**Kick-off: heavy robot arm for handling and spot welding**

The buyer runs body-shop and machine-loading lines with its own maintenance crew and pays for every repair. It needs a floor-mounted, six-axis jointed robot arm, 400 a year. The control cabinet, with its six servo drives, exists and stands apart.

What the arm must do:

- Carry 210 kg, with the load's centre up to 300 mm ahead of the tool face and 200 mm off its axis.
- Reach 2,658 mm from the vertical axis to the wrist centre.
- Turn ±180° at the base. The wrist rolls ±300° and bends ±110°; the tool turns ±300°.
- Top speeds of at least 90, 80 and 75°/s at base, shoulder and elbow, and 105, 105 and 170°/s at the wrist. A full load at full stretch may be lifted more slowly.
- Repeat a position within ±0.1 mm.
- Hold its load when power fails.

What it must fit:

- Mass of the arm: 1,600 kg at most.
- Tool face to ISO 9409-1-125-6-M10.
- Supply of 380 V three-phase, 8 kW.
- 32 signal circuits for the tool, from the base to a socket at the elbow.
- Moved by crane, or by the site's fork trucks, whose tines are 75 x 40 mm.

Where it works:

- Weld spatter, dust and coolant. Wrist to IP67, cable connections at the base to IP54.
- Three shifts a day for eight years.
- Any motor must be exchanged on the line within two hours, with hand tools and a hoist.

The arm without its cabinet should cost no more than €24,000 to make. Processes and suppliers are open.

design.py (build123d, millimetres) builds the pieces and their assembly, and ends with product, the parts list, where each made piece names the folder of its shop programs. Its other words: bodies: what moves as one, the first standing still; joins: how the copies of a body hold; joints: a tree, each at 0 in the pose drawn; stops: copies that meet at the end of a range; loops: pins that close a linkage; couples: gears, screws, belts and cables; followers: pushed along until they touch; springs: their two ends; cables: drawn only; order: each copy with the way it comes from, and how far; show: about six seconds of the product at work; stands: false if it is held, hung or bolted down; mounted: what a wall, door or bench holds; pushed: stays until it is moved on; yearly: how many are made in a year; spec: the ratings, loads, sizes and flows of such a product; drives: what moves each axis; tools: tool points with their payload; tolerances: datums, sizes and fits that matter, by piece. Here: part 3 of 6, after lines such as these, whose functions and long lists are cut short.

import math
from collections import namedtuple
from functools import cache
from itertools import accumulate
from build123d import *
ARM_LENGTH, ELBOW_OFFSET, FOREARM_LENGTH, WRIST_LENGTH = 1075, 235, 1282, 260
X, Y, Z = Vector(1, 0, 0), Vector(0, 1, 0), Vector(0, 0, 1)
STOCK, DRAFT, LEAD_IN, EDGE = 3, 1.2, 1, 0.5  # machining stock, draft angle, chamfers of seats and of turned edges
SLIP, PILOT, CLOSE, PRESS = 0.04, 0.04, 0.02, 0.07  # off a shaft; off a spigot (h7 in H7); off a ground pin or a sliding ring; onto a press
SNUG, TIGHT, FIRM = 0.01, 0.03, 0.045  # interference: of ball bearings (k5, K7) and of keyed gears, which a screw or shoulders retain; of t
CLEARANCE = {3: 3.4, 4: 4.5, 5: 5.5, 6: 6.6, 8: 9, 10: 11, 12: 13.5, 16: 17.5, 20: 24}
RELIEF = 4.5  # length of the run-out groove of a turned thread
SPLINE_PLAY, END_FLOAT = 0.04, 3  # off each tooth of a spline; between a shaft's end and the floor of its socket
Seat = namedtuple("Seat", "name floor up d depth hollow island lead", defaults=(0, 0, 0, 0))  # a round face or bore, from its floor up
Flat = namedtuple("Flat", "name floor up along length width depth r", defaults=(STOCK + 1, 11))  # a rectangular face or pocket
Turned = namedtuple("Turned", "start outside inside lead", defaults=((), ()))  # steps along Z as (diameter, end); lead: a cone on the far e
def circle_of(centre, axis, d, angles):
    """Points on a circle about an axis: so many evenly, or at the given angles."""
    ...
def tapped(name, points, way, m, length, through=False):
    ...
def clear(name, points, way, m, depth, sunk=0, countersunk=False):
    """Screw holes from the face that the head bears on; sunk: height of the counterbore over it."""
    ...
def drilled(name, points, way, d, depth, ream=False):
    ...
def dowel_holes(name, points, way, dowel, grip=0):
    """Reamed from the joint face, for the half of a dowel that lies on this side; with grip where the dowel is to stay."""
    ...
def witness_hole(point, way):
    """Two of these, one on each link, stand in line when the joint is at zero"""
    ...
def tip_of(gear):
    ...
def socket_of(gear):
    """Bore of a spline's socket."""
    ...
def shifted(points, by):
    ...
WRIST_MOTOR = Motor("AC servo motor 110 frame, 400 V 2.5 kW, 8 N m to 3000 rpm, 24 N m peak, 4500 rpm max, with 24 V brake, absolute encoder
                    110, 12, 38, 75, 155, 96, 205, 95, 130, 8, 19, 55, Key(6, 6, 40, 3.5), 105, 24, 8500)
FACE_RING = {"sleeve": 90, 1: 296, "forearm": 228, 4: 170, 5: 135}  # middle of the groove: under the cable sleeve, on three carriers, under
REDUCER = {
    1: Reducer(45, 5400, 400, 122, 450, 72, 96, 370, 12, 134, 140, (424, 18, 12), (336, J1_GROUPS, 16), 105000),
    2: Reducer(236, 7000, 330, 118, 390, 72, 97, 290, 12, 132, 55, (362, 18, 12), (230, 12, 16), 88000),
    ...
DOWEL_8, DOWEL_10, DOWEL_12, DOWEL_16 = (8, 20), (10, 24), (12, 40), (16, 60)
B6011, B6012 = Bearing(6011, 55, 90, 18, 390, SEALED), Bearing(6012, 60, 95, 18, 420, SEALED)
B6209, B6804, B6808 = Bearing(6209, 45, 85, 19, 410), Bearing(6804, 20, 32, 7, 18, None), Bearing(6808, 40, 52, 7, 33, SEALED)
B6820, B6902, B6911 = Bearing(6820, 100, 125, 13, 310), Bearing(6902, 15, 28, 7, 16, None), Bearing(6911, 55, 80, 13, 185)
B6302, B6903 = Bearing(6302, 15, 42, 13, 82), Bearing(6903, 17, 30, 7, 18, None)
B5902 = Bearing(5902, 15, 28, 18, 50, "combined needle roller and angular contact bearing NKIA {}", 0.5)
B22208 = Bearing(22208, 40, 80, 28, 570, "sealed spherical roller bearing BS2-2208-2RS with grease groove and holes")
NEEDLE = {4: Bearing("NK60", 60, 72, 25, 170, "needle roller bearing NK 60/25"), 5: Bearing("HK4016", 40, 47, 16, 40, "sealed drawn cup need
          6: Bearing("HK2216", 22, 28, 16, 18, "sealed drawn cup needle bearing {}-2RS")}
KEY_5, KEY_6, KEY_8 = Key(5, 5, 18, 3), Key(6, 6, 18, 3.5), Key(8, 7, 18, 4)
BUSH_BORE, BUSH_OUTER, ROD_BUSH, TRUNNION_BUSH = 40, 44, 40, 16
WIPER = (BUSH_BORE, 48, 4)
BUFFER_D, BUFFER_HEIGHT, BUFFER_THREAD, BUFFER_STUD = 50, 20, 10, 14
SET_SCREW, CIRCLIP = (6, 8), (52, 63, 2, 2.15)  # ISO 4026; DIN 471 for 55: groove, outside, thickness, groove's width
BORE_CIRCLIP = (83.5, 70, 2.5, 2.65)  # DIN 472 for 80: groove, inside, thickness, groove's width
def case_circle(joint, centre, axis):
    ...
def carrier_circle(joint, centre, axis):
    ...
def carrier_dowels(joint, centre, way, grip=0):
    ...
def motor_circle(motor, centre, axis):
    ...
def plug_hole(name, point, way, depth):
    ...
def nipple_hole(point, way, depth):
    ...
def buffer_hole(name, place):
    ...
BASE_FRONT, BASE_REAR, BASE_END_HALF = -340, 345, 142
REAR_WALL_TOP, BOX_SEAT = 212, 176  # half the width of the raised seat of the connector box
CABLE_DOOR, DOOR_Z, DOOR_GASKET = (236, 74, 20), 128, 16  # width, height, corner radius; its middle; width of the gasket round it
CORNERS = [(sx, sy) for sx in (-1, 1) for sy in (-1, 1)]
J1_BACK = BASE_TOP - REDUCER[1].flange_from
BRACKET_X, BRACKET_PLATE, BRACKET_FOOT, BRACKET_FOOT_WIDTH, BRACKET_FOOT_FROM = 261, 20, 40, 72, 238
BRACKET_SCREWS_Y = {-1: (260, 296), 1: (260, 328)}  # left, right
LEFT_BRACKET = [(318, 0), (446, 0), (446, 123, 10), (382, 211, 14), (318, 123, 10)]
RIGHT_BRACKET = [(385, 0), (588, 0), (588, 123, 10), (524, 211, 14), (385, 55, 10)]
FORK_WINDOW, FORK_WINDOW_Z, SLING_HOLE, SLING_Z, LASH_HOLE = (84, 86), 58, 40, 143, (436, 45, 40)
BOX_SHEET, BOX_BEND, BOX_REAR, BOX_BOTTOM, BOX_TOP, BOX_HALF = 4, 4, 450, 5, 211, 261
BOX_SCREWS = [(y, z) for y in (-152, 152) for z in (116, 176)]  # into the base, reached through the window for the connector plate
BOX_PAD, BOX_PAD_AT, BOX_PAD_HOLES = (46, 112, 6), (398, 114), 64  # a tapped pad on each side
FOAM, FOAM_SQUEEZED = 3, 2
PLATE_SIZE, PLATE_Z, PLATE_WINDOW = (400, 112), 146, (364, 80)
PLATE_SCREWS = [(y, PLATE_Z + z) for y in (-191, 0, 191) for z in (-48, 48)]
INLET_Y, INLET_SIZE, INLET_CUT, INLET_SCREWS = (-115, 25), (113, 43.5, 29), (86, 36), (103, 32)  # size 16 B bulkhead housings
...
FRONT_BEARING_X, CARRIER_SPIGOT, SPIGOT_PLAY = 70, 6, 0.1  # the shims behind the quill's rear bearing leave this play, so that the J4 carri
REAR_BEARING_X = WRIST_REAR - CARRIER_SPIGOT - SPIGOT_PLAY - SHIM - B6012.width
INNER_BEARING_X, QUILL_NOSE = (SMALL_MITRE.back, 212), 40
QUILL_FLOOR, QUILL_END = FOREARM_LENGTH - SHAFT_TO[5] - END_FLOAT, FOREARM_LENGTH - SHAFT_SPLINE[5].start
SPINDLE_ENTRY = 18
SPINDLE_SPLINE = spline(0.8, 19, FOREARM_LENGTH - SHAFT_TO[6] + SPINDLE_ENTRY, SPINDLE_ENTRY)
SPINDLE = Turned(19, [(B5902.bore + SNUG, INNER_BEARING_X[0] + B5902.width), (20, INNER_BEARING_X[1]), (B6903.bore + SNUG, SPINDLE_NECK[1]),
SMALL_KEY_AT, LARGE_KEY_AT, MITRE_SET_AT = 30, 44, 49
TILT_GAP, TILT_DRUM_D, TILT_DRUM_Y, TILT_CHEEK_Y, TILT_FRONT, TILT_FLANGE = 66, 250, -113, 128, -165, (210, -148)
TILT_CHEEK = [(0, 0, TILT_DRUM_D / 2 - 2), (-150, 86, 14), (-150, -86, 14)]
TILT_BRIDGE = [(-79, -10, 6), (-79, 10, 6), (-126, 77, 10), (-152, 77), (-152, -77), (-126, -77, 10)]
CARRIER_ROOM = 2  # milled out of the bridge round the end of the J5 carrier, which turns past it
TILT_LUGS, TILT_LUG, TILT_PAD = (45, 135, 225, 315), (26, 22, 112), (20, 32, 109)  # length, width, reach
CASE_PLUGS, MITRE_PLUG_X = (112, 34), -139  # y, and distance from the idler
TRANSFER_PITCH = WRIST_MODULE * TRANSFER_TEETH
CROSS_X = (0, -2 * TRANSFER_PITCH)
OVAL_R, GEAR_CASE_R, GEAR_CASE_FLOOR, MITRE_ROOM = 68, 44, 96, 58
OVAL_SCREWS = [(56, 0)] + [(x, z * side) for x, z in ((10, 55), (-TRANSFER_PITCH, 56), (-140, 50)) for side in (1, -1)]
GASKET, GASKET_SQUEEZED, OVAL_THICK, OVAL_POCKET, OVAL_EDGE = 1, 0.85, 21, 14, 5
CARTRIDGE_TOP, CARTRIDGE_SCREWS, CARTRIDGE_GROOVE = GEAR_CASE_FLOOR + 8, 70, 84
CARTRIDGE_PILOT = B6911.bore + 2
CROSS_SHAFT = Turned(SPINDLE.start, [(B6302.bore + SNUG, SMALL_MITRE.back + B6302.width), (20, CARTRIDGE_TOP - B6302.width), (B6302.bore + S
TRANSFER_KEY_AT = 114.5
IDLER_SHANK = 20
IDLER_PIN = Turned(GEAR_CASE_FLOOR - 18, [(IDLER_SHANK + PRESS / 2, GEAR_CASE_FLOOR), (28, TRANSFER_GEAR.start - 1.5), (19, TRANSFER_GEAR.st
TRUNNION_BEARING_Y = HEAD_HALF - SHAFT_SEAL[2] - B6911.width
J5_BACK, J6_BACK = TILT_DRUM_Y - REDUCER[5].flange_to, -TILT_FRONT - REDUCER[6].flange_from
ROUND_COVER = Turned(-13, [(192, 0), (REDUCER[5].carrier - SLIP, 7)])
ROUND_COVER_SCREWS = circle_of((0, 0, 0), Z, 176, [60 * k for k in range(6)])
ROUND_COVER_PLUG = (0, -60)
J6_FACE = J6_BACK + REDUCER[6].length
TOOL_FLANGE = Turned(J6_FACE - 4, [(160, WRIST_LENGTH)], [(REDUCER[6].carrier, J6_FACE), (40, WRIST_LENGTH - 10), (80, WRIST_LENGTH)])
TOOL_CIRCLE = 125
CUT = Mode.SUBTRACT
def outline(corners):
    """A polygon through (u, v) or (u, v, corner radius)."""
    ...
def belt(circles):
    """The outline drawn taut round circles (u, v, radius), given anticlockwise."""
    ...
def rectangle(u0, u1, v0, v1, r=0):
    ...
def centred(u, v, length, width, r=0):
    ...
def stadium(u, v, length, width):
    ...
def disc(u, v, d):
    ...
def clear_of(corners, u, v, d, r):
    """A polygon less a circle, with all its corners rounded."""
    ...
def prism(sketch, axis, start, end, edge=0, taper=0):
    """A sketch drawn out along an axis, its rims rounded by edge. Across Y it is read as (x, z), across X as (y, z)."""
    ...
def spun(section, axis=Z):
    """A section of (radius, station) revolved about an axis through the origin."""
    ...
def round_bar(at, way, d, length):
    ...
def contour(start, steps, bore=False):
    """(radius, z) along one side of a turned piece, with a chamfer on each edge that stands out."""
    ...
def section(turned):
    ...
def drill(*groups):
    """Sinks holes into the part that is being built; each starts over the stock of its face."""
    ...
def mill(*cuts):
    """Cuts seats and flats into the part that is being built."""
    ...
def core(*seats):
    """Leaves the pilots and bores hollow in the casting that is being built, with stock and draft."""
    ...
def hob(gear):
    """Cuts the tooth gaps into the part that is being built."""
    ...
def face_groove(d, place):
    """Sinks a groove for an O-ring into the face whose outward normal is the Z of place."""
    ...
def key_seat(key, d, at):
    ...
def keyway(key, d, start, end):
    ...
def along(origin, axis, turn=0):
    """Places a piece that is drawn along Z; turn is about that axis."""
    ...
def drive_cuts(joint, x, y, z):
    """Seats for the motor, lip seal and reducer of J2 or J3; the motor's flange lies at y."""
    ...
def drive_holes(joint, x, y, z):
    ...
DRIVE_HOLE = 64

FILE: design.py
CAP_CUTS = [
    Seat("joint face and spigot", (BARREL_X[0], 0, 0), X, BARREL_BAND[0] + 26, CAP_SPIGOT, island=BARREL_BORE + 6 - CAP_PLAY),
    Seat("front face", (CAP_FRONT, 0, 0), -X, BARREL_BAND[0] + 8),
    Seat("wiper seat", (CAP_FRONT + WIPER[2], 0, 0), -X, WIPER[1], WIPER[2]),
    Seat("spring pocket", (CAP_FLOOR + STOCK, 0, 0), X, SPRING_POCKET, BARREL_X[0] + CAP_SPIGOT - CAP_FLOOR - STOCK, hollow=SPRING_POCKET - 8, island=SPRING_POCKET - 20),
    *(Seat(f"{which.lower()} spring's seat", (CAP_FLOOR + SPRING_LIFT[which], 0, 0), X, SPRING_POCKET if which == "Outer" else s.outer + 22, s.step, island=s.pilot) for which, s in SPRINGS.items()),
]
CAP_SCREW_HOLES = clear("screws", shifted(CAP_SCREWS, X * (CAP_FRONT - BARREL_X[0] + 10)), X, 8, BARREL_X[0] - CAP_FRONT - 10 + STOCK, sunk=10)
CAP_HOLES = [CAP_SCREW_HOLES, drilled("bush seat", [(CAP_FRONT, 0, 0)], X, BUSH_OUTER, CAP_GUIDE[1] - CAP_FRONT + 1, ream=True),
             drilled("vent", [(CAP_FRONT, 0, -CAP_VENT[1])], X, CAP_VENT[0], CAP_FLOOR - CAP_FRONT + SPRING_STEPS + 2)]


@cache
def cap_casting():
    front, joint, rim = CAP_FRONT - STOCK, BARREL_X[0], BARREL_BAND[0] / 2
    steps = [corner for which, s in SPRINGS.items() for corner in ((s.pilot / 2 + STOCK, CAP_FLOOR + SPRING_LIFT[which] + STOCK),
                                                                   (s.pilot / 2 + STOCK - 0.5, CAP_FLOOR + min(SPRING_LIFT[which] + s.step + STOCK, SPRING_STEPS)))]
    with BuildPart() as cap:
        add(spun(outline([(0, front), (rim, front), (rim - 1, joint + STOCK), (BARREL_BORE / 2 + 6, joint + STOCK), (BARREL_BORE / 2 + 5.8, joint + CAP_SPIGOT), (SPRING_POCKET / 2 - 2, joint + CAP_SPIGOT),
                          (SPRING_POCKET / 2 - STOCK, CAP_FLOOR + STOCK), *steps, (CAP_GUIDE[0] / 2, CAP_FLOOR + SPRING_STEPS, 2), (CAP_GUIDE[0] / 2 - 3, CAP_GUIDE[1]), (0, CAP_GUIDE[1])]), X))
    return cap.part


def make_barrel_cap():
    with BuildPart() as cap:
        add(cap_casting())
        mill(*CAP_CUTS)
        drill(*CAP_HOLES)
    return cap.part


# ------------------------------------------------------------------ elbow housing
ELBOW_LUG_PLACE = Pos(0, 0, -ELBOW_OFFSET) * Rot(0, ELBOW_LUG_ANGLE, 0) * Pos(-ELBOW_LUG_RADIUS, 0, 0)
UP_LUG_PLACE = Pos(0, 0, -ELBOW_OFFSET) * Rot(0, UP_LUG_ANGLE, 0) * Pos(0, 0, UP_LUG_RADIUS)
ELBOW_BUFFER_Y = ELBOW_LUG_TOP - BUFFER_D / 2 + 2
ELBOW_BUFFER_PLACES = [ELBOW_LUG_PLACE * Pos(0, ELBOW_BUFFER_Y, -ELBOW_LUG_SIZE / 2) * Rot(180, 0, 0), UP_LUG_PLACE * Pos(UP_LUG[0] / 2, ELBOW_BUFFER_Y, 0) * Rot(0, 90, 0)]
FOREARM_JOINT = along((GEARBOX_FRONT, 0, 0), -X)
ELBOW_CUTS = [
    *drive_cuts(3, 0, J3_MOTOR_Y, -ELBOW_OFFSET),
    Flat("shelf pad", (-196, ELBOW_WALL_Y[1], 20), Y, X, 160, 150),
    Seat("forearm face", (GEARBOX_FRONT, 0, 0), -X, NOSE_D + 6, hollow=GEARBOX_MOUTH - 20),
    Seat("forearm pilot", (GEARBOX_ROOM_X[0] + 1, 0, 0), -X, GEARBOX_MOUTH, GEARBOX_ROOM_X[0] + 1 - GEARBOX_FRONT, hollow=GEARBOX_MOUTH - 20, lead=LEAD_IN),
    Seat("rear bearing", (REAR_FLOAT - REAR_BEARING_AT, 0, 0), -X, B6804.outer + CLOSE, -GEARBOX_ROOM_X[1] - REAR_BEARING_AT + REAR_FLOAT, lead=EDGE),
    Seat("relief for its inner ring", (1 + REAR_FLOAT - REAR_BEARING_AT, 0, 0), -X, 26, 1),
    *(Flat("wrist motor face", at, X, Y, WRIST_MOTOR.square + 8, WRIST_MOTOR.square + 8) for at in WRIST_MOTOR_AT.values()),
    *(Seat("wrist motor pilot", at + X * (GEARBOX_ROOM_X[1] - 1 - GEARBOX_REAR), X, WRIST_MOTOR.pilot, GEARBOX_REAR - GEARBOX_ROOM_X[1] + 1, hollow=80, lead=LEAD_IN) for at in WRIST_MOTOR_AT.values()),
]
ELBOW_PLUG = plug_hole("spare port", (GEARBOX_FRONT - STOCK - ELBOW_PLUG_BOSS[1], 0, ELBOW_PLUG_Z), X, 24)
GEARBOX_PLUGS = [plug_hole("gearbox plugs", (ELBOW_PAD_X, -GEARBOX_HALF - GEARBOX_BOSS[1], z), Y, 25) for z in GEARBOX_PLUGS_Z]
J3_PLUGS = [plug_hole("J3 grease and vent plugs", at, Y, 32) for at in circle_of((0, J3_MOTOR_Y - STOCK, -ELBOW_OFFSET), Y, 216, [0, -90])]
MARK_SCREWS = [(MARK_AT[0], J3_MOTOR_Y + DRIVE_FLANGE + STOCK, MARK_AT[1] + dz) for dz in (-10, 14)]
ROOT_SCREW_HOLES = clear("forearm screws", ROOT_SCREWS, -X, 12, ROOT_SCREWS[0].X - GEARBOX_FRONT + STOCK, sunk=ROOT_SINK)
CORNER_SCREW_HOLES = clear("long forearm screws", CORNER_SCREWS, -X, 12, CORNER_SCREWS[0].X - GEARBOX_FRONT + STOCK, sunk=5 + STOCK)
ELBOW_HOLES = [
    *drive_holes(3, 0, J3_MOTOR_Y, -ELBOW_OFFSET),
    ROOT_SCREW_HOLES, CORNER_SCREW_HOLES,
    tapped("wrist motor screws", [p for at in WRIST_MOTOR_AT.values() for p in motor_circle(WRIST_MOTOR, at, X)], -X, 8, 11.5)._replace(depth=14),
    tapped("shelf screws", [(x, ELBOW_WALL_Y[1], z) for x, z in SHELF_SCREWS], -Y, 8, 15),
    tapped("equipment pads", [(ELBOW_PAD_X + side * ELBOW_PAD_HOLES / 2, -GEARBOX_HALF - ELBOW_PAD[2], z) for z in ELBOW_PADS_Z for side in (-1, 1)], Y, 10, 12),
    drilled("transport lock", [(ELBOW_LUG_PLACE * Pos(0, ELBOW_LUG_TOP, 7)).position], -Y, 20, 30),
    *(buffer_hole("buffers", place) for place in ELBOW_BUFFER_PLACES),
    dowel_holes("forearm dowel", ROOT_DOWEL, X, DOWEL_8, TIGHT),
    tapped("zero mark", MARK_SCREWS, -Y, 4, 10),
    ELBOW_PLUG, *GEARBOX_PLUGS, *J3_PLUGS,
]

@cache
def elbow_casting():
    flange = J3_MOTOR_Y + DRIVE_FLANGE + STOCK
    with BuildPart() as elbow:
        add(prism(outline(GEARBOX), Y, -GEARBOX_HALF, GEARBOX_HALF, edge=4))
        add(prism(outline(ELBOW_WALL), Y, ELBOW_WALL_Y[0], ELBOW_WALL_Y[1] + STOCK))
        add(prism(disc(0, -ELBOW_OFFSET, ELBOW_DISC), Y, J3_MOTOR_Y - STOCK, flange, edge=2))
        add(prism(belt([(-175, -141, 25), (0, -ELBOW_OFFSET, 25), (MARK_AT[0], MARK_AT[1] - 4, 32)]), Y, ELBOW_WALL_Y[1], flange))
        add(prism(centred(0, 0, ELBOW_LUG_SIZE, ELBOW_LUG_SIZE, 6), Y, ELBOW_WALL_Y[1], ELBOW_LUG_TOP).moved(ELBOW_LUG_PLACE))
        add(prism(centred(0, 0, *UP_LUG, 4), Y, flange - 5, ELBOW_LUG_TOP).moved(UP_LUG_PLACE))
        add(prism(rectangle(-UP_LUG[0], UP_LUG[0] / 2, -UP_LUG[1] - 6, UP_LUG[1] / 2, 4), Y, ELBOW_WALL_Y[1] - 5, flange).moved(UP_LUG_PLACE))
        # pads and bosses
        for z in ELBOW_PADS_Z:
            add(prism(stadium(ELBOW_PAD_X, z, *ELBOW_PAD[:2]), Y, 2 - GEARBOX_HALF, -GEARBOX_HALF - ELBOW_PAD[2]))
        for *corners, height in ELBOW_BLOCKS:
            add(prism(rectangle(*corners, 8), Y, 2 - GEARBOX_HALF, -GEARBOX_HALF - height))
        for z in GEARBOX_PLUGS_Z:
            add(prism(disc(ELBOW_PAD_X, z, GEARBOX_BOSS[0]), Y, 2 - GEARBOX_HALF, -GEARBOX_HALF - GEARBOX_BOSS[1]))
        add(prism(disc(TOP_BOSS[0], 0, TOP_BOSS[1]), Z, GEARBOX_TOP - 2, GEARBOX_TOP + TOP_BOSS[2]))
        add(prism(disc(0, ELBOW_PLUG_Z, ELBOW_PLUG_BOSS[0]), X, GEARBOX_FRONT, ELBOW_PLUG.points[0].X))
        add(prism(stadium(0, 0, 130, 70).rotate(Axis.Z, 90).moved(Pos(0, ELBOW_PLUG_Z + 5)), X, GEARBOX_FRONT, GEARBOX_FRONT - STOCK - 4))
        # gear room, the open pocket under it, and cored bores
        add(prism(centred(0, 0, GEARBOX_ROOM[0], GEARBOX_ROOM[0], GEARBOX_ROOM[1]), X, *GEARBOX_ROOM_X, edge=4), mode=CUT)
        add(prism(outline([(6, -113), (113, -113), (113, -6), (88, -34, 20), (34, -88, 20)]), X, GEARBOX_ROOM_X[0] - 1, GEARBOX_ROOM_X[1] + 1))
        add(prism(outline(ELBOW_POCKET), Y, *ELBOW_POCKET_Y), mode=CUT)
        add([prism(clear_of(ELBOW_WALL_ROOM, 0, -ELBOW_OFFSET, ELBOW_DISC - 10, 8), Y, ELBOW_POCKET_Y[1] - 6, ELBOW_CORED_Y + 4),
             prism(clear_of(ELBOW_CORNER_ROOM, 0, 0, ROOT_CIRCLE + 36, 8), X, GEARBOX_ROOM_X[0] + 1, GEARBOX_ROOM_X[1] - 3),
             prism(rectangle(*ELBOW_GEAR_BAY), X, GEARBOX_ROOM_X[0] + 6, GEARBOX_ROOM_X[1] - 6),
             prism(clear_of(ELBOW_MARK_ROOM, 0, -ELBOW_OFFSET, ELBOW_DISC + 6, 6), Y, ELBOW_WALL_Y[0] - 1, flange - 22)], mode=CUT)
        add(round_bar((0, J3_MOTOR_Y - 10, -ELBOW_OFFSET), Y, DRIVE_HOLE, DRIVE_FLANGE), mode=CUT)
        add(round_bar((GEARBOX_FRONT - 10, 0, 0), X, GEARBOX_MOUTH - 2 * STOCK, 50), mode=CUT)
        add([round_bar(at + X * 5, -X, WRIST_MOTOR.pilot - 2 * STOCK, 30) for at in WRIST_MOTOR_AT.values()], mode=CUT)
        core(*ELBOW_CUTS[:5])
    return elbow.part


def make_elbow_housing():
    with BuildPart() as elbow:
        add(elbow_casting())
        mill(*ELBOW_CUTS)
        face_groove(FACE_RING["forearm"], FOREARM_JOINT)
        drill(*ELBOW_HOLES)
    return elbow.part


# ------------------------------------------------------------------ forearm
FOREARM_TAIL = SHAFT_STEP[4] - B6012.width
FOREARM_CUTS = [
    Seat("tail", (-FOREARM_TAIL, 0, 0), X, 130, hollow=70),
    Seat("joint face and spigot", (-FOREARM_ROOT, 0, 0), X, NOSE_D + 10, FOREARM_SPIGOT, island=GEARBOX_MOUTH - PILOT),
    Seat("shaft bearing", (-SHAFT_STEP[4], 0, 0), X, B6012.outer - SNUG, B6012.width, hollow=70, lead=LEAD_IN),
    Seat("reducer face", (-NOSE_AT, 0, 0), -X, NOSE_D + 8, hollow=190),
    Seat("reducer pilot", (0.5 - J4_BACK, 0, 0), -X, REDUCER[4].body, REDUCER[4].flange_from + 0.5, hollow=190, lead=LEAD_IN),
    Seat("seal and needle bearing", (-FOREARM_SEAL_AT, 0, 0), -X, NEEDLE[4].outer - FIRM, BULKHEAD[1] - FOREARM_SEAL_AT, lead=LEAD_IN),
]
NOSE_PLUGS = [plug_hole("J4 grease and vent plugs", (-NOSE_PLUGS_AT, 0, side * NOSE_D / 2), -Z * side, 27) for side in (1, -1)]
FOREARM_HOLES = [
    tapped("root screws", [(GEARBOX_FRONT, p.Y, p.Z) for p in ROOT_SCREWS + CORNER_SCREWS], -X, 12, 18)._replace(depth=21),
    tapped("reducer screws", case_circle(4, (-NOSE_AT, 0, 0), X), X, 8, 17),
    tapped("equipment bosses", [(-s, 0, FOREARM_BOSS[1]) for s in FOREARM_BOSSES], -Z, 10, 14),
    dowel_holes("root dowel", ROOT_DOWEL, -X, DOWEL_8),
    witness_hole((-NOSE_PLUGS_AT, -NOSE_D / 2, 0), Y),
    *NOSE_PLUGS,
]


@cache
def forearm_body():
    spigot = GEARBOX_MOUTH / 2 + STOCK
    with BuildPart() as forearm:
        with BuildSketch(Plane.XZ) as half:
            with BuildLine():
                turn = lambda points: [(-s, r) for r, s in points]
                Polyline(turn([(0, FOREARM_TAIL - STOCK), (58, FOREARM_TAIL - STOCK), (64, FOREARM_ROOT - FOREARM_SPIGOT), (spigot, FOREARM_ROOT - FOREARM_SPIGOT), (spigot, FOREARM_ROOT - STOCK),
                               (FOREARM_STEPS[0][0], FOREARM_ROOT - STOCK), *FOREARM_STEPS]))
                ThreePointArc(turn(FOREARM_FLARE))
                Polyline(turn([FOREARM_FLARE[-1], (TUBE_D / 2, FOREARM_CONE), (NOSE_D / 2, FOREARM_NOSE_FROM), (NOSE_D / 2, NOSE_AT + STOCK), (0, NOSE_AT + STOCK), (0, FOREARM_TAIL - STOCK)]))
            make_face()
        revolve(axis=Axis.X)
        for s in FOREARM_BOSSES:
            add(prism(disc(-s, 0, FOREARM_BOSS[0] + 3), Z, TUBE_D / 2 - 6, FOREARM_BOSS[1], taper=4))
    return forearm.part


def forearm_hollow(reach=0):
    (r0, s0), (r1, s1) = FOREARM_ROOM[0], FOREARM_ROOM[-1]
    return spun(outline([(0, s0 - reach), (r0, s0 - reach), *FOREARM_ROOM[1:-1], (r1, s1 + reach), (0, s1 + reach)]), -X)


def make_forearm():
    with BuildPart() as forearm:
        add(forearm_body())
        add(forearm_hollow(), mode=CUT)
        mill(*FOREARM_CUTS)
        drill(*FOREARM_HOLES)
    return forearm.part


# ------------------------------------------------------------------ wrist castings
NECK_STEPS = Turned(40, [(NECK_D, WRIST_REAR)], [(NECK_BORE, FRONT_BEARING_X), (B6209.outer - SNUG, FRONT_BEARING_X + B6209.width + 3), (B6209.outer + 1, REAR_BEARING_X), (B6012.outer - SNUG, WRIST_REAR)])
J5_DOWEL = carrier_dowels(5, (0, -HEAD_HALF, 0), Y)
WRIST_CUTS = [
    *(Seat("side face", (0, side * HEAD_HALF, 0), Y * side, HEAD_D + 8, hollow=60) for side in (-1, 1)),
    Seat("J5 carrier pilot", (0, -28, 0), -Y, HEAD_MOUTH, HEAD_HALF - 28, hollow=60, lead=LEAD_IN),  # deep enough to clear the mitre wheel's tips
    *(Flat("dowel slot", at + Y * J5_DOWEL.depth, -Y, (at + Y * HEAD_HALF).normalized(), *J5_DOWEL_SLOT, J5_DOWEL.depth + 1, J5_DOWEL_SLOT[1] / 2) for at in J5_DOWEL.points),
    Seat("trunnion bearing and seal", (0, TRUNNION_BEARING_Y, 0), Y, B6911.outer - SNUG, HEAD_HALF - TRUNNION_BEARING_Y, hollow=60, lead=LEAD_IN),
    *(Flat("stop pad", (NECK_PAD_X, 0, side * NECK_FLAT), Z * side, Y, 70, NECK_PAD[0] + 4) for side in (-1, 1)),
]
WRIST_PLUGS = [plug_hole("grease plugs", (NECK_PLUG_X, NECK_D / 2 + 4, 0), -Y, 22), plug_hole("grease plugs", (0, 0, HEAD_D / 2), -Z, 34)]  # between the quill's bearings; over the mitre gears
NECK_PAD_HOLES = [tapped("stop pad screws", [(NECK_PAD_X + dx * NECK_PAD_SCREWS / 2, 0, side * NECK_FLAT) for dx in (-1, 1)], -Z * side, 4, 5.1)._replace(depth=6.3) for side in (-1, 1)]
WRIST_HOLES = [tapped("J4 carrier screws", carrier_circle(4, (WRIST_REAR, 0, 0), X), -X, 10, 20.5)._replace(depth=23), tapped("J5 carrier screws", carrier_circle(5, (0, -HEAD_HALF, 0), Y), Y, 10, 16),
               *NECK_PAD_HOLES, *WRIST_PLUGS, witness_hole((WRIST_REAR - 8, -WRIST_FLANGE_D / 2, 0), Y), witness_hole((0, HEAD_HALF - 8, HEAD_D / 2), -Z)]


@cache
def wrist_casting():
    with BuildPart() as wrist:
        add(prism(disc(0, 0, HEAD_D), Y, -HEAD_HALF - STOCK, HEAD_HALF + STOCK, edge=2))
        add(spun(outline([(0, 0), (NECK_D / 2, 0), (NECK_D / 2, WRIST_FLANGE_FROM, 10), (WRIST_FLANGE_D / 2, WRIST_FLANGE_FROM, 2), (WRIST_FLANGE_D / 2, WRIST_REAR + STOCK), (0, WRIST_REAR + STOCK)]), X))
        rib = prism(outline([(WRIST_RIB[0] - 6, NECK_D / 2 - 5), (WRIST_FLANGE_FROM + 1, NECK_D / 2 - 5), (WRIST_FLANGE_FROM + 1, WRIST_FLANGE_D / 2 - 3)]), Y, -WRIST_RIB[1] / 2, WRIST_RIB[1] / 2)
        add([rib.rotate(Axis.X, angle) for angle in range(0, 360, 90)])
        add(prism(disc(NECK_PLUG_X, 0, 26), Y, NECK_D / 2 - 8, WRIST_PLUGS[0].points[0].Y))
        add(prism(disc(0, 0, HEAD_ROOM), Y, -HEAD_HALF - 10, TRUNNION_BEARING_Y - 3), mode=CUT)
        add(prism(disc(0, 0, B6911.outer - 8), Y, 0, HEAD_HALF + 10), mode=CUT)
        add(round_bar((0, 0, 0), X, NECK_BORE - 2 * STOCK, WRIST_REAR + 10), mode=CUT)
    return wrist.part


def make_wrist_body():
    with BuildPart() as wrist:
        add(wrist_casting())
        bore = contour(NECK_STEPS.start, NECK_STEPS.inside, bore=True)[2:]
        add(spun(outline([(0, NECK_RUN_OUT[0][1]), *NECK_RUN_OUT, *bore, (WRIST_FLANGE_D, WRIST_REAR), (WRIST_FLANGE_D, WRIST_REAR + 10), (0, WRIST_REAR + 10)]), X), mode=CUT)
        mill(*WRIST_CUTS)
        drill(*WRIST_HOLES)
    return wrist.part


TILT_CUTS = [
    Seat("J5 reducer face", (0, TILT_DRUM_Y, 0), -Y, TILT_DRUM_D + 8, hollow=170),
    Seat("J5 reducer pilot", (0, 1 - TILT_GAP, 0), -Y, REDUCER[5].body, 1 - TILT_GAP - TILT_DRUM_Y, hollow=170, lead=LEAD_IN),
    Seat("room for the J5 carrier", (0, CARRIER_ROOM - HEAD_HALF, 0), -Y, REDUCER[5].carrier + 2 * CARRIER_ROOM, TILT_GAP - 1 - HEAD_HALF + CARRIER_ROOM, hollow=150),
    Flat("cover face", (-TRANSFER_PITCH, TILT_CHEEK_Y, 0), Y, X, 2 * (TRANSFER_PITCH + OVAL_R) + 12, 2 * OVAL_R + 12),
    Flat("gear case", (-TRANSFER_PITCH, GEAR_CASE_FLOOR, 0), Y, X, 2 * (TRANSFER_PITCH + GEAR_CASE_R), 2 * GEAR_CASE_R, TILT_CHEEK_Y - GEAR_CASE_FLOOR + 1, GEAR_CASE_R),
    *(Seat("cartridge bore", (x, floor, 0), Y, CARTRIDGE_PILOT, GEAR_CASE_FLOOR - floor, hollow=44, lead=LEAD_IN) for x, floor in zip(CROSS_X, (TILT_GAP - 1, 36))),
    Seat("J6 reducer face", (TILT_FRONT, 0, 0), -X, TILT_FLANGE[0] + 4, 20, hollow=150),
    Seat("J6 reducer pilot", (0.5 - J6_BACK, 0, 0), -X, REDUCER[6].body, REDUCER[6].flange_from + 0.5, hollow=50, lead=LEAD_IN),
]
CARTRIDGE_POINTS = [p for x in CROSS_X for p in circle_of((x, GEAR_CASE_FLOOR, 0), Y, CARTRIDGE_SCREWS, 4)]
TILT_PLUGS = [*(plug_hole("grease plugs", (side * CASE_PLUGS[1] - TRANSFER_PITCH, CASE_PLUGS[0], side * OVAL_R), -Z * side, 26) for side in (1, -1)),
              plug_hole("grease plugs", (MITRE_PLUG_X, 0, TILT_BRIDGE[2][1]), -Z, 51)]
TILT_HOLES = [
    tapped("J5 reducer screws", case_circle(5, (0, TILT_DRUM_Y, 0), Y), Y, 8, 16),
    tapped("J6 reducer screws", case_circle(6, (TILT_FRONT, 0, 0), X), X, 8, 12)._replace(depth=14),
    tapped("cartridge screws", CARTRIDGE_POINTS, -Y, 5, 10),
    tapped("cover screws", [(x, TILT_CHEEK_Y, z) for x, z in OVAL_SCREWS], -Y, 6, 12),
    drilled("idler pin", [(-TRANSFER_PITCH, GEAR_CASE_FLOOR, 0)], -Y, IDLER_SHANK, GEAR_CASE_FLOOR - TILT_GAP + 1, ream=True),
    witness_hole((0, TILT_GAP + 8, OVAL_R), -Z), witness_hole((TILT_FRONT + 1 + TILT_PAD[0] / 2, -TILT_PAD[2], 0), Y),
    *TILT_PLUGS,
]


def oval(r):
    return stadium(-TRANSFER_PITCH, 0, 2 * (TRANSFER_PITCH + r), 2 * r)


@cache
def tilt_casting():
    front, flange = TILT_FRONT - STOCK, TILT_FLANGE[0] / 2
    swell = spun(outline([(0, front), (flange - 1, front), (flange - 1, TILT_FLANGE[1]), (146, -102, 60), (175, 0), (175, 130), (0, 130)]), X)
    with BuildPart() as tilt:
        add(prism(belt(TILT_CHEEK), Y, TILT_DRUM_Y + 4, -TILT_GAP - 1))
        add(prism(outline(TILT_BRIDGE), Y, -TILT_GAP - 4, TILT_GAP + 20))
        add(swell, mode=Mode.INTERSECT)
        add(prism(disc(0, 0, TILT_DRUM_D), Y, TILT_DRUM_Y - STOCK, -TILT_GAP, edge=2))
        add(prism(disc(0, 0, TILT_FLANGE[0]), X, front, TILT_FLANGE[1], edge=2))
        for angle in TILT_LUGS:
            add(prism(rectangle(flange - 15, TILT_LUG[2], -TILT_LUG[1] / 2, TILT_LUG[1] / 2, 3), X, TILT_FRONT + 1, TILT_FRONT + TILT_LUG[0]).rotate(Axis.X, angle))
        add(prism(rectangle(-TILT_PAD[2], 15 - flange, -TILT_PAD[1] / 2, TILT_PAD[1] / 2, 2), X, TILT_FRONT + 1, TILT_FRONT + 1 + TILT_PAD[0]))
        add(prism(oval(OVAL_R), Y, TILT_GAP, TILT_CHEEK_Y + STOCK, edge=2))
        add(prism(rectangle(-200, front, 0, TILT_FLANGE[0] / 2 - 2), Z, -OVAL_R, OVAL_R), mode=CUT)
        # cored rooms
        add(prism(oval(GEAR_CASE_R - STOCK), Y, GEAR_CASE_FLOOR + STOCK, TILT_CHEEK_Y + 10), mode=CUT)
        add(round_bar((0, TILT_DRUM_Y - 10, 0), Y, REDUCER[5].body - 2 * STOCK, -TILT_DRUM_Y - TILT_GAP + 10), mode=CUT)
        add([round_bar((x, 0, 0), Y, CARTRIDGE_PILOT - 2 * STOCK, TILT_CHEEK_Y) for x in CROSS_X], mode=CUT)
        add(round_bar((CROSS_X[1], -MITRE_ROOM / 2 - 1, 0), Y, MITRE_ROOM, MITRE_ROOM / 2 + 39), mode=CUT)
        add(round_bar((CROSS_X[1], 0, 0), -X, MITRE_ROOM - 2, 70), mode=CUT)
    return tilt.part


def make_tilt_housing():
    with BuildPart() as tilt:
        add(tilt_casting())
        mill(*TILT_CUTS)
        drill(*TILT_HOLES)
    return tilt.part

# ------------------------------------------------------------------ plate and sheet pieces
def bracket_sketch(corners):
    middle = corners[3][0]
    with BuildSketch() as plate:
        add(outline(corners))
        add([centred(middle, FORK_WINDOW_Z, *FORK_WINDOW, 10), disc(middle, SLING_Z, SLING_HOLE)], mode=CUT)
        if corners is RIGHT_BRACKET:
            add(disc(*LASH_HOLE), mode=CUT)
    return plate.sketch


def bracket_foot_sketch(corners):
    return rectangle(BRACKET_FOOT_FROM, corners[1][0], -BRACKET_FOOT_WIDTH / 2, BRACKET_FOOT_WIDTH / 2, 6)


BRACKET_FOOT_HOLES = {side: clear("screws", [(y, 0, BRACKET_FOOT) for y in ys], -Z, 16, BRACKET_FOOT) for side, ys in BRACKET_SCREWS_Y.items()}


def bracket_foot(corners, side):
    with BuildPart() as foot:
        extrude(bracket_foot_sketch(corners), BRACKET_FOOT, dir=Z)
        drill(BRACKET_FOOT_HOLES[side])
    return foot.part


def make_left_bracket():
    return prism(bracket_sketch(LEFT_BRACKET), Z, 0, BRACKET_PLATE)


def make_right_bracket():
    return prism(bracket_sketch(RIGHT_BRACKET), Z, 0, BRACKET_PLATE)


def make_left_bracket_foot():
    return bracket_foot(LEFT_BRACKET, -1)


def make_right_bracket_foot():
    return bracket_foot(RIGHT_BRACKET, 1)


def bent_angle(heel, toe_u, toe_v, thick, inner):
    """Section of a right-angle bend whose outer corner is heel; its legs end at u = toe_u and v = toe_v."""
    (u, v), su, sv = heel, math.copysign(thick, toe_u - heel[0]), math.copysign(thick, toe_v - heel[1])
    return outline([(u, v, inner + thick), (toe_u, v), (toe_u, v + sv), (u + su, v + sv, inner), (u + su, toe_v), (u, toe_v)])


BOX_CORNER = BOX_SHEET + BOX_BEND
BOX_INSIDE = (BASE_REAR + BOX_SHEET, BOX_HALF - BOX_SHEET)  # x of the front wall and y of the sides, which the back, top and floor butt against
BOARD_POINTS = [(sy * BOARD_HOLES[0] / 2, BOARD_Z + sz * BOARD_HOLES[1] / 2) for sy, sz in CORNERS]
BOX_TAPPED = tapped("plate and hatch screws", [(BOX_REAR, y, z) for y, z in PLATE_SCREWS + [(y, HATCH_Z) for y in HATCH_SCREWS]], -X, 4, BOX_SHEET, through=True)
BOX_BOARD_HOLES = clear("stand-off screws", [(BOX_REAR, y, z) for y, z in BOARD_POINTS], -X, 3, BOX_SHEET)


def box_back_holes():
    return [centred(0, PLATE_Z, *PLATE_WINDOW, 6), centred(0, HATCH_Z, *HATCH_WINDOW, 4), disc(*EARTH_AT, CLEARANCE[6])]


def box_front_holes():
    return [centred(0, DOOR_Z, *CABLE_DOOR), *(disc(y, z, CLEARANCE[8]) for y, z in BOX_SCREWS)]


def make_connector_box():
    """Back, top and floor."""
    front, half = BOX_INSIDE
    with BuildPart() as box:
        add([prism(bent_angle((BOX_REAR, z), front, (BOX_BOTTOM + BOX_TOP) / 2, BOX_SHEET, BOX_BEND), Y, -half, half) for z in (BOX_BOTTOM, BOX_TOP)])
        fillet(box.edges().filter_by(Axis.Z).group_by(Axis.X)[0], BOX_BEND)
        add([prism(hole, X, BOX_REAR - 10, BOX_REAR + 1) for hole in box_back_holes()], mode=CUT)
        drill(BOX_TAPPED, BOX_BOARD_HOLES)
    return box.part


def make_box_front():
    """Front wall and sides."""
    with BuildPart() as front:
        add([prism(bent_angle((BASE_REAR, side * BOX_HALF), BOX_REAR, 0, BOX_SHEET, BOX_BEND), Z, BOX_BOTTOM, BOX_TOP) for side in (-1, 1)])
        fillet(front.edges().filter_by(Axis.Y).group_by(Axis.X)[-1], BOX_CORNER)
        add([prism(hole, X, BASE_REAR - 1, BASE_REAR + 10) for hole in box_front_holes()], mode=CUT)
    return front.part


BOX_PAD_TAPPED = tapped("equipment", [(0, side * BOX_PAD_HOLES / 2, BOX_PAD[2]) for side in (-1, 1)], -Z, 8, BOX_PAD[2], through=True)


def box_pad_sketch():
    return centred(0, 0, *BOX_PAD[:2], 4)


def make_box_pad():
    with BuildPart() as pad:
        extrude(box_pad_sketch(), BOX_PAD[2], dir=Z)
        drill(BOX_PAD_TAPPED)
    return pad.part


def frame_sketch(z, outer, window, screws=()):
    """A gasket round a window; outer and window are (width, height, corner radius)."""
    with BuildSketch() as frame:
        add(centred(0, z, *outer))
        add([centred(0, z, *window), *(disc(*at, CLEARANCE[4]) for at in screws)], mode=CUT)
    return frame.sketch


DOOR_FRAME = (DOOR_Z, (CABLE_DOOR[0] + 2 * DOOR_GASKET, CABLE_DOOR[1] + 2 * DOOR_GASKET, 11), CABLE_DOOR)
PLATE_FRAME = (PLATE_Z, (*PLATE_SIZE, 5), (*PLATE_WINDOW, 6), PLATE_SCREWS)
HATCH_FRAME = (HATCH_Z, (*HATCH_SIZE, 5), (*HATCH_WINDOW, 4), [(y, HATCH_Z) for y in HATCH_SCREWS])


def make_box_gasket():
    return prism(frame_sketch(*DOOR_FRAME), Z, 0, FOAM)


def make_plate_gasket():
    return prism(frame_sketch(*PLATE_FRAME), Z, 0, FOAM)


def make_hatch_gasket():
    return prism(frame_sketch(*HATCH_FRAME), Z, 0, FOAM)


INLET_POINTS = [(y + sy * INLET_SCREWS[0] / 2, PLATE_Z + sz * INLET_SCREWS[1] / 2) for y in INLET_Y for sy, sz in CORNERS]
USER_POINTS = [(USER_Y + sy * USER_SCREWS / 2, PLATE_Z + sz * USER_SCREWS / 2) for sy, sz in CORNERS]
PLATE_TAPPED = tapped("socket screws", [(y, z, BOX_SHEET) for y, z in INLET_POINTS + USER_POINTS], -Z, 4, BOX_SHEET, through=True)


def connector_plate_sketch():
    with BuildSketch() as plate:
        add(centred(0, PLATE_Z, *PLATE_SIZE, 5))
        add([centred(y, PLATE_Z, *INLET_CUT, 2) for y in INLET_Y] + [disc(USER_Y, PLATE_Z, USER_CUT)] + [disc(y, z, CLEARANCE[4]) for y, z in PLATE_SCREWS], mode=CUT)
    return plate.sketch


def make_connector_plate():
    with BuildPart() as plate:
        extrude(connector_plate_sketch(), BOX_SHEET, dir=Z)
        drill(PLATE_TAPPED)
    return plate.part


def hatch_sketch():
    with BuildSketch() as hatch:
        add(centred(0, HATCH_Z, *HATCH_SIZE, 5))
        add([disc(y, HATCH_Z, CLEARANCE[4]) for y in HATCH_SCREWS], mode=CUT)
    return hatch.sketch


def make_battery_hatch():
    return prism(hatch_sketch(), Z, 0, BOX_SHEET)


def make_battery_board():
    with BuildPart() as board:
        extrude(centred(0, 0, *BOARD_SIZE), BOARD_THICK, dir=Z)
        with GridLocations(*BOARD_HOLES, 2, 2):
            Hole(3.2 / 2)
        with Locations(BOARD_CELLS), Locations(HOLDER_PEGS):
            Hole(HOLDER_PEG / 2)
    return board.part


SHELF_SOCKET_HOLES = tapped("socket screws", [Vector(SHELF_SOCKET) + Vector(sx, sy) * USER_SCREWS / 2 for sx, sy in CORNERS], -Z, 4, SHELF_SHEET, through=True)
SHELF_HOLES = [tapped("clamp screws", [(SHELF_CLAMP[0] + side * CLAMP_SCREWS / 2, *SHELF_CLAMP[1:]) for side in (-1, 1)], -Z, 6, SHELF_SHEET, through=True),
               tapped("harness clamp", [SHELF_HANGER], -Z, 8, SHELF_SHEET, through=True), SHELF_SOCKET_HOLES]


def shelf_leg_sketch():
    with BuildSketch() as leg:
        add(outline(SHELF_LEG))
        add([disc(x, z, CLEARANCE[8]) for x, z in SHELF_SCREWS], mode=CUT)
    return leg.sketch


def make_shelf():
    wall, bend = ELBOW_WALL_Y[1], SHELF_CORNER
    with BuildPart() as shelf:
        add(prism(shelf_leg_sketch(), Y, wall, wall + SHELF_SHEET))
        add(prism(bent_angle((wall, SHELF_TOP), wall + bend + 1, SHELF_TOP - bend - 1, SHELF_SHEET, SHELF_BEND), X, SHELF_LEG[0][0], SHELF_LEG[1][0])
            & prism(rectangle(*SHELF_X, 0, SHELF_OUT), Z, SHELF_TOP - bend, SHELF_TOP))
        add(prism(outline(SHELF_PLAN), Z, SHELF_TOP - SHELF_SHEET, SHELF_TOP))
        add(round_bar(SHELF_SOCKET, -Z, USER_CUT, SHELF_SHEET), mode=CUT)
        drill(*SHELF_HOLES)
    return shelf.part


def cover_sketch(d):
    with BuildSketch() as cover:
        Circle(d / 2)
        Circle(CLEARANCE[16] / 2, mode=CUT)
    return cover.sketch


def make_shoulder_cover():
    return prism(cover_sketch(SHOULDER_COVER), Z, 0, COVER_SHEET)


def make_elbow_cover():
    return prism(cover_sketch(ELBOW_COVER), Z, 0, COVER_SHEET)


NECK_PAD_SINKS = clear("screws", [(side * NECK_PAD_SCREWS / 2, 0, NECK_PAD[2]) for side in (-1, 1)], -Z, 4, NECK_PAD[2], countersunk=True)


def make_wrist_stop():
    with BuildPart() as pad:
        extrude(centred(0, 0, *NECK_PAD[:2], 4), NECK_PAD[2], dir=Z)
        drill(NECK_PAD_SINKS)
    return pad.part


MARK_HOLES = clear("screws", [(0, p[2] - MARK_AT[1], MARK_THICK) for p in MARK_SCREWS], -Z, 4, MARK_THICK)

def make_zero_mark():
    with BuildPart() as mark:
        extrude(outline(MARK_OUTLINE), MARK_THICK, dir=Z)
        drill(MARK_HOLES)
    return mark.part


def gasket_sketch():
    with BuildSketch() as gasket:
        add(oval(OVAL_R - 2))
        add([oval(GEAR_CASE_R), *(disc(x, z, CLEARANCE[6]) for x, z in OVAL_SCREWS)], mode=CUT)
    return gasket.sketch


def make_cover_gasket():
    return prism(gasket_sketch(), Z, 0, GASKET)


# ------------------------------------------------------------------ milled pieces
STOP_HOLES = [clear("screws", [(x, y, STOP_FLOOR - STOP_SINK) for x, y in STOP_SCREWS], -Z, 12, STOP_FLOOR - STOP_SINK - REAR_WALL_TOP, sunk=STOP_SINK),
              drilled("pivot", [(LEVER_PIVOT, 0, STOP_FLOOR)], -Z, LEVER_PIN, STOP_FLOOR - REAR_WALL_TOP + 1, ream=True)]
# Drilled and reamed on into the base with the block screwed down, so that both dowels bear; the two pieces then stay a pair
STOP_MATCHED_HOLES = drilled("dowels", [(x, y, STOP_FLOOR) for x, y in STOP_DOWELS], -Z, DOWEL_12[0], STOP_FLOOR - REAR_WALL_TOP + 1, ream=True)
STOP_SET_HOLE = tapped("set screw", [(STOP_X[1], 0, STOP_SET_Z)], -X, SET_SCREW[0], STOP_X[1] - LEVER_PIVOT - LEVER_PIN / 2, through=True)
SWUNG = {side: Pos(LEVER_PIVOT, 0, STOP_FLOOR) * Rot(0, 0, 180 + side * (LEVER_SWING - LEVER_TAPER)) for side in (-1, 1)}  # X along the lever's leading flank
STOP_PAD_PLACES = [place * Pos(STOP_PAD_AT, side * (LEVER_EYE + STOP_PAD[1]) / 2, 0) for side, place in SWUNG.items()]
STOP_DEPTH, PAD_SEAT_R, STOP_WAY = STOP_TOP - STOP_FLOOR + 1, 5.5, LEVER_EYE + 2 * STOP_SQUEEZE


def stop_pocket(name, place, *sizes):
    return Flat(name, place.position, Z, Plane(place).x_dir, *sizes)


STOP_POCKETS = [
    *(stop_pocket("swing of the lever", place * Pos(42, 0, 0), 180, STOP_WAY, STOP_DEPTH) for place in (*SWUNG.values(), Pos(LEVER_PIVOT, 0, STOP_FLOOR) * Rot(0, 0, 180))),
    *(stop_pocket("room for the lever to bend", place * Pos(STOP_NOSE, side * STOP_WAY / 2, 0) * Rot(0, 0, side * STOP_RELIEF) * Pos(20, -side * STOP_WAY / 2, 0), 70, STOP_WAY, STOP_DEPTH) for side, place in SWUNG.items()),
    *(stop_pocket("pad seat", place * Pos(0, -side * STOP_PAD[1] / 2, 0), STOP_PAD[0] + 2 * PAD_SEAT_R, 2 * STOP_PAD[1], STOP_DEPTH, PAD_SEAT_R) for side, place in zip(SWUNG, STOP_PAD_PLACES)),
]


def stop_block_sketch():
    return rectangle(*STOP_X, -STOP_HALF, STOP_HALF, 4)


def make_stop_block():
    with BuildPart() as block:
        add(prism(stop_block_sketch(), Z, REAR_WALL_TOP, STOP_TOP))
        mill(*STOP_POCKETS)
        drill(*STOP_HOLES, STOP_SET_HOLE, STOP_MATCHED_HOLES)
    return block.part


LEVER_HOLE = drilled("pivot", [(0, 0, LEVER_THICK)], -Z, LEVER_PIN, LEVER_THICK + 1, ream=True)


def lever_sketch():
    return belt([(0, 0, LEVER_EYE / 2), (LEVER_TIP / 2 - LEVER_REACH, 0, LEVER_TIP / 2)])


def make_stop_lever():
    with BuildPart() as lever:
        extrude(lever_sketch(), LEVER_THICK, dir=Z)
        drill(LEVER_HOLE)
    return lever.part


DOG_HOLES = [clear("inner screw", [(DOG_SCREWS[0][0], 0, DOG_SCREWS[0][1])], Z, 10, DISC_Z[0] - DOG_SCREWS[0][1], countersunk=True),  # flush: the lever's tip passes under it
             clear("outer screw", [(DOG_SCREWS[1][0], 0, DOG_SCREWS[1][1])], Z, 10, DISC_Z[0] - DOG_SCREWS[1][1], sunk=DOG_SCREWS[1][1] - DOG[4][1])]


def make_stop_dog():
    with BuildPart() as dog:
        add(prism(outline(DOG), Y, -DOG_WIDTH / 2, DOG_WIDTH / 2))
        drill(*DOG_HOLES)
    return dog.part


EYE_SEAT = Seat("bearing", (0, -B22208.width / 2, 0), Y, B22208.outer - TIGHT, (B22208.width + EYE_THICK) / 2, lead=LEAD_IN)
EYE_MOUTH = Seat("way for the pin", (0, -EYE_THICK / 2 - 1, 0), Y, EYE_MOUTH_D, (EYE_THICK - B22208.width) / 2 + 1)
EYE_GROOVE = (BORE_CIRCLIP[0], B22208.width / 2, B22208.width / 2 + BORE_CIRCLIP[3])  # diameter, from, to
EYE_HOLE = tapped("rod", [(EYE_REACH, 0, 0)], -X, ROD_THREAD, 37)
EYE_NIPPLE_HOLE = nipple_hole(X.rotate(Axis.Y, -EYE_NIPPLE) * EYE_D / 2, -X.rotate(Axis.Y, -EYE_NIPPLE), (EYE_D - B22208.outer) / 2 + 1)


def eye_sketch():
    with BuildSketch() as eye:
        add([disc(0, 0, EYE_D), rectangle(0, EYE_REACH, -EYE_NECK / 2, EYE_NECK / 2)])
        fillet(eye.vertices().group_by(Axis.X)[-2], 20)
    return eye.sketch


def make_rod_eye():
    with BuildPart() as eye:
        add(prism(eye_sketch(), Y, -EYE_THICK / 2, EYE_THICK / 2))
        mill(EYE_SEAT, EYE_MOUTH)
        add(prism(disc(0, 0, EYE_GROOVE[0]), Y, *EYE_GROOVE[1:]), mode=CUT)
        drill(EYE_HOLE, EYE_NIPPLE_HOLE)
    return eye.part


CLAMP_SEAT = Seat("bore", (0, CLAMP_SIZE[1] / 2, -CLAMP_SIZE[2] / 2 - 1), Z, CLAMP_BORE, CLAMP_SIZE[2] + 1, lead=LEAD_IN)
CLAMP_HOLES = clear("screws", [(side * CLAMP_SCREWS / 2, CLAMP_SIZE[1] - 8, 0) for side in (-1, 1)], -Y, 6, CLAMP_SIZE[1] - 8, sunk=8)


def clamp_sketch():
    return rectangle(-CLAMP_SIZE[0] / 2, CLAMP_SIZE[0] / 2, 0, CLAMP_SIZE[1], 2)


def make_cable_clamp():
    with BuildPart() as clamp:
        add(prism(clamp_sketch(), Z, -CLAMP_SIZE[2] / 2, CLAMP_SIZE[2] / 2))
        mill(CLAMP_SEAT)
        drill(CLAMP_HOLES)
    return clamp.part


OVAL_ROOM = Flat("room for the gears", (-TRANSFER_PITCH, 0, OVAL_POCKET), -Z, X, 2 * (TRANSFER_PITCH + GEAR_CASE_R), 2 * GEAR_CASE_R, OVAL_POCKET + 1, GEAR_CASE_R)
OVAL_HOLES = clear("screws", [(x, z, OVAL_THICK - 7) for x, z in OVAL_SCREWS], -Z, 6, OVAL_THICK - 7, sunk=7)


def make_oval_cover():
    with BuildPart() as cover:
        extrude(oval(OVAL_R), OVAL_THICK, dir=Z)
        fillet(cover.faces().sort_by(Axis.Z)[-1].edges(), OVAL_EDGE)
        mill(OVAL_ROOM)
        drill(OVAL_HOLES)
    return cover.part


# ------------------------------------------------------------------ turned pieces, each along Z
def turned_piece(turned, *holes):
    with BuildPart() as piece:
        revolve(Plane.XZ * section(turned), Axis.Z)
        drill(*holes)
    return piece.part


def keyed_gear(turned, gear, key, holes=()):
    with BuildPart() as wheel:
        revolve(Plane.XZ * section(turned), Axis.Z)
        hob(gear)
        keyway(key, round(turned.inside[0][0]), turned.start - 1, turned.outside[-1][1] + 1)
        drill(*holes)
    return wheel.part


SLEEVE_HOLES = clear("screws", SLEEVE_SCREWS, Z, 6, J1_BACK - SLEEVE.start)
J1_WHEEL_HOLES = clear("screws", J1_WHEEL_SCREWS, -Z, 8, J1_WHEEL_GEAR.end - 9 - J1_WHEEL_SEAT, sunk=9)
J1_KEYWAY = (J1_SHAFT_END + 6, J1_PINION.outside[-1][1])
J4_KEYWAY = (J4_PINION.start, J4_SHAFT_END - 5)
ADAPTER_HOLES = clear("motor screws", motor_circle(WRIST_MOTOR, (0, 0, ADAPTER.start), Z), Z, WRIST_MOTOR.screw, ADAPTER_FLANGE)
J1_CIRCLIP_GROOVE = (CIRCLIP[0], J1_CIRCLIP_Z, J1_CIRCLIP_Z + CIRCLIP[3])
COVER_SCREW_HOLES = drilled("pin spanner", [(side * 17, 0, COVER_SCREW.outside[-1][1]) for side in (-1, 1)], -Z, 4, 1.5)
COVER_SCREW_RELIEF, ROD_RELIEF = (13, -RELIEF, 0), (19.5, EYE_REACH - RELIEF, EYE_REACH)  # diameter, from, to
PULLER_HOLE = plug_hole("thread for a puller", (0, 0, -PIN_HEAD_THICK), Z, 22)._replace(length=18)  # plugged
PIN_HOLES = clear("screws", circle_of((0, 0, -PIN_HEAD_THICK), Z, PIN_SCREWS, 4), Z, 6, PIN_HEAD_THICK, countersunk=True)
STOP_NIPPLE_HOLE = nipple_hole((0, 0, STOP_PIN.outside[-1][1]), -Z, 15)
STOP_PIN_HOLES = [STOP_NIPPLE_HOLE, drilled("way for the grease", [(-LEVER_PIN / 2, 0, STOP_FLOOR + 12)], X, 3, LEVER_PIN / 2)]
LID = Turned(0, [(LID_D, LID_THICK)])
LID_HOLES = clear("screws", [(p.Y, p.Z, LID_THICK - 7) for p in LID_SCREWS], -Z, 6, LID_THICK - 7, sunk=7)
LID_NIPPLE_HOLE = nipple_hole((0, LID_NIPPLE, LID_THICK), -Z, LID_THICK + 1)
CARTRIDGE_HOLES = clear("screws", circle_of((0, 0, CARTRIDGE_TOP), Z, CARTRIDGE_SCREWS, 4), -Z, 5, CARTRIDGE_TOP - GEAR_CASE_FLOOR)
ROUND_COVER_HOLES = clear("screws", shifted(ROUND_COVER_SCREWS, Z * -7), Z, 5, 7, sunk=-ROUND_COVER.start - 7)
ROUND_COVER_GROOVE = 3.6
ROUND_COVER_PLUG_HOLE = plug_hole("J5 grease plug", (*ROUND_COVER_PLUG, ROUND_COVER.start), Z, ROUND_COVER.outside[-1][1] - ROUND_COVER.start + 1)
TOOL_SCREW_HOLES = clear("carrier screws", carrier_circle(6, (0, 0, WRIST_LENGTH - 13), Z), -Z, 10, WRIST_LENGTH - 13 - J6_FACE, sunk=13)
TOOL_HOLES = [TOOL_SCREW_HOLES, tapped("tool screws", circle_of((0, 0, WRIST_LENGTH), Z, TOOL_CIRCLE, 6), -Z, 10, 16),
              drilled("tool dowel", circle_of((0, 0, WRIST_LENGTH), Z, TOOL_CIRCLE, [0]), -Z, 10, 14, ream=True)]
J6_DOWEL_HOLES = carrier_dowels(6, (0, 0, J6_FACE), Z, TIGHT)
TOOL_JIG_HOLES = [J6_DOWEL_HOLES, witness_hole((-TOOL_FLANGE.outside[0][0] / 2, 0, J6_FACE + 18), X)]

# Key seats as (key, shaft diameter, middle), and the splined sockets as (spline, from, to)
SHAFT_KEYS = {j: [(WHEEL_KEY[j], round(SHAFT[j].outside[0][0]), WHEEL_KEY_AT[j])] for j in SHAFT}
QUILL_KEYS = [(KEY_6, QUILL_NOSE, LARGE_KEY_AT)]
SPINDLE_KEYS = [(KEY_5, B5902.bore, SMALL_KEY_AT)]
CROSS_KEYS = [(KEY_5, B6302.bore, SMALL_KEY_AT), (KEY_5, B6302.bore, TRANSFER_KEY_AT)]
QUILL_SOCKET, SHAFT_SOCKET = (SHAFT_SPLINE[5], QUILL_FLOOR, QUILL_END), (SPINDLE_SPLINE, SHAFT_TO[6] - SPINDLE_ENTRY - END_FLOAT, SHAFT_TO[6])
SHAFT_SOCKET_BORE = drilled("socket", [(0, 0, SHAFT_TO[6])], -Z, socket_of(SPINDLE_SPLINE), SPINDLE_ENTRY + 2 * END_FLOAT)._replace(cone=tip_of(SPINDLE_SPLINE) + 2 * EDGE)


def set_screw_hole(hub, bore, at):
    return tapped("set screw", [(0, hub / 2, at)], -Y, SET_SCREW[0], (hub - bore) / 2, through=True)


def end_thread(at, way, m=5):
    """For the screw and washer that hold a gear on the end of its shaft."""
    return tapped("end screw", [(0, 0, at)], way, m, 1.8 * m)


WHEEL_HOLES = {j: [set_screw_hole(WHEEL[j].outside[1][0], WHEEL[j].inside[0][0], at)] for j, at in WHEEL_SET_AT.items()}
MITRE_SET_HOLE = set_screw_hole(LARGE_MITRE.hub, QUILL_NOSE, MITRE_SET_AT)
SPINDLE_HOLES, IDLER_PIN_HOLES = [end_thread(SPINDLE.start, Z)], [end_thread(IDLER_PIN.outside[-1][1], -Z)]
CROSS_HOLES = SPINDLE_HOLES + [end_thread(CROSS_SHAFT.outside[-1][1], -Z)]


def keyed_shaft(turned, keys, holes=()):
    with BuildPart() as shaft:
        revolve(Plane.XZ * section(turned), Axis.Z)
        drill(*holes)
        for key, d, at in keys:
            key_seat(key, d, at)
    return shaft.part


def make_cable_sleeve():
    return turned_piece(SLEEVE, SLEEVE_HOLES)


def make_j1_wheel():
    with BuildPart() as wheel:
        revolve(Plane.XZ * section(J1_WHEEL), Axis.Z)
        hob(J1_WHEEL_GEAR)
        drill(J1_WHEEL_HOLES)
    return wheel.part
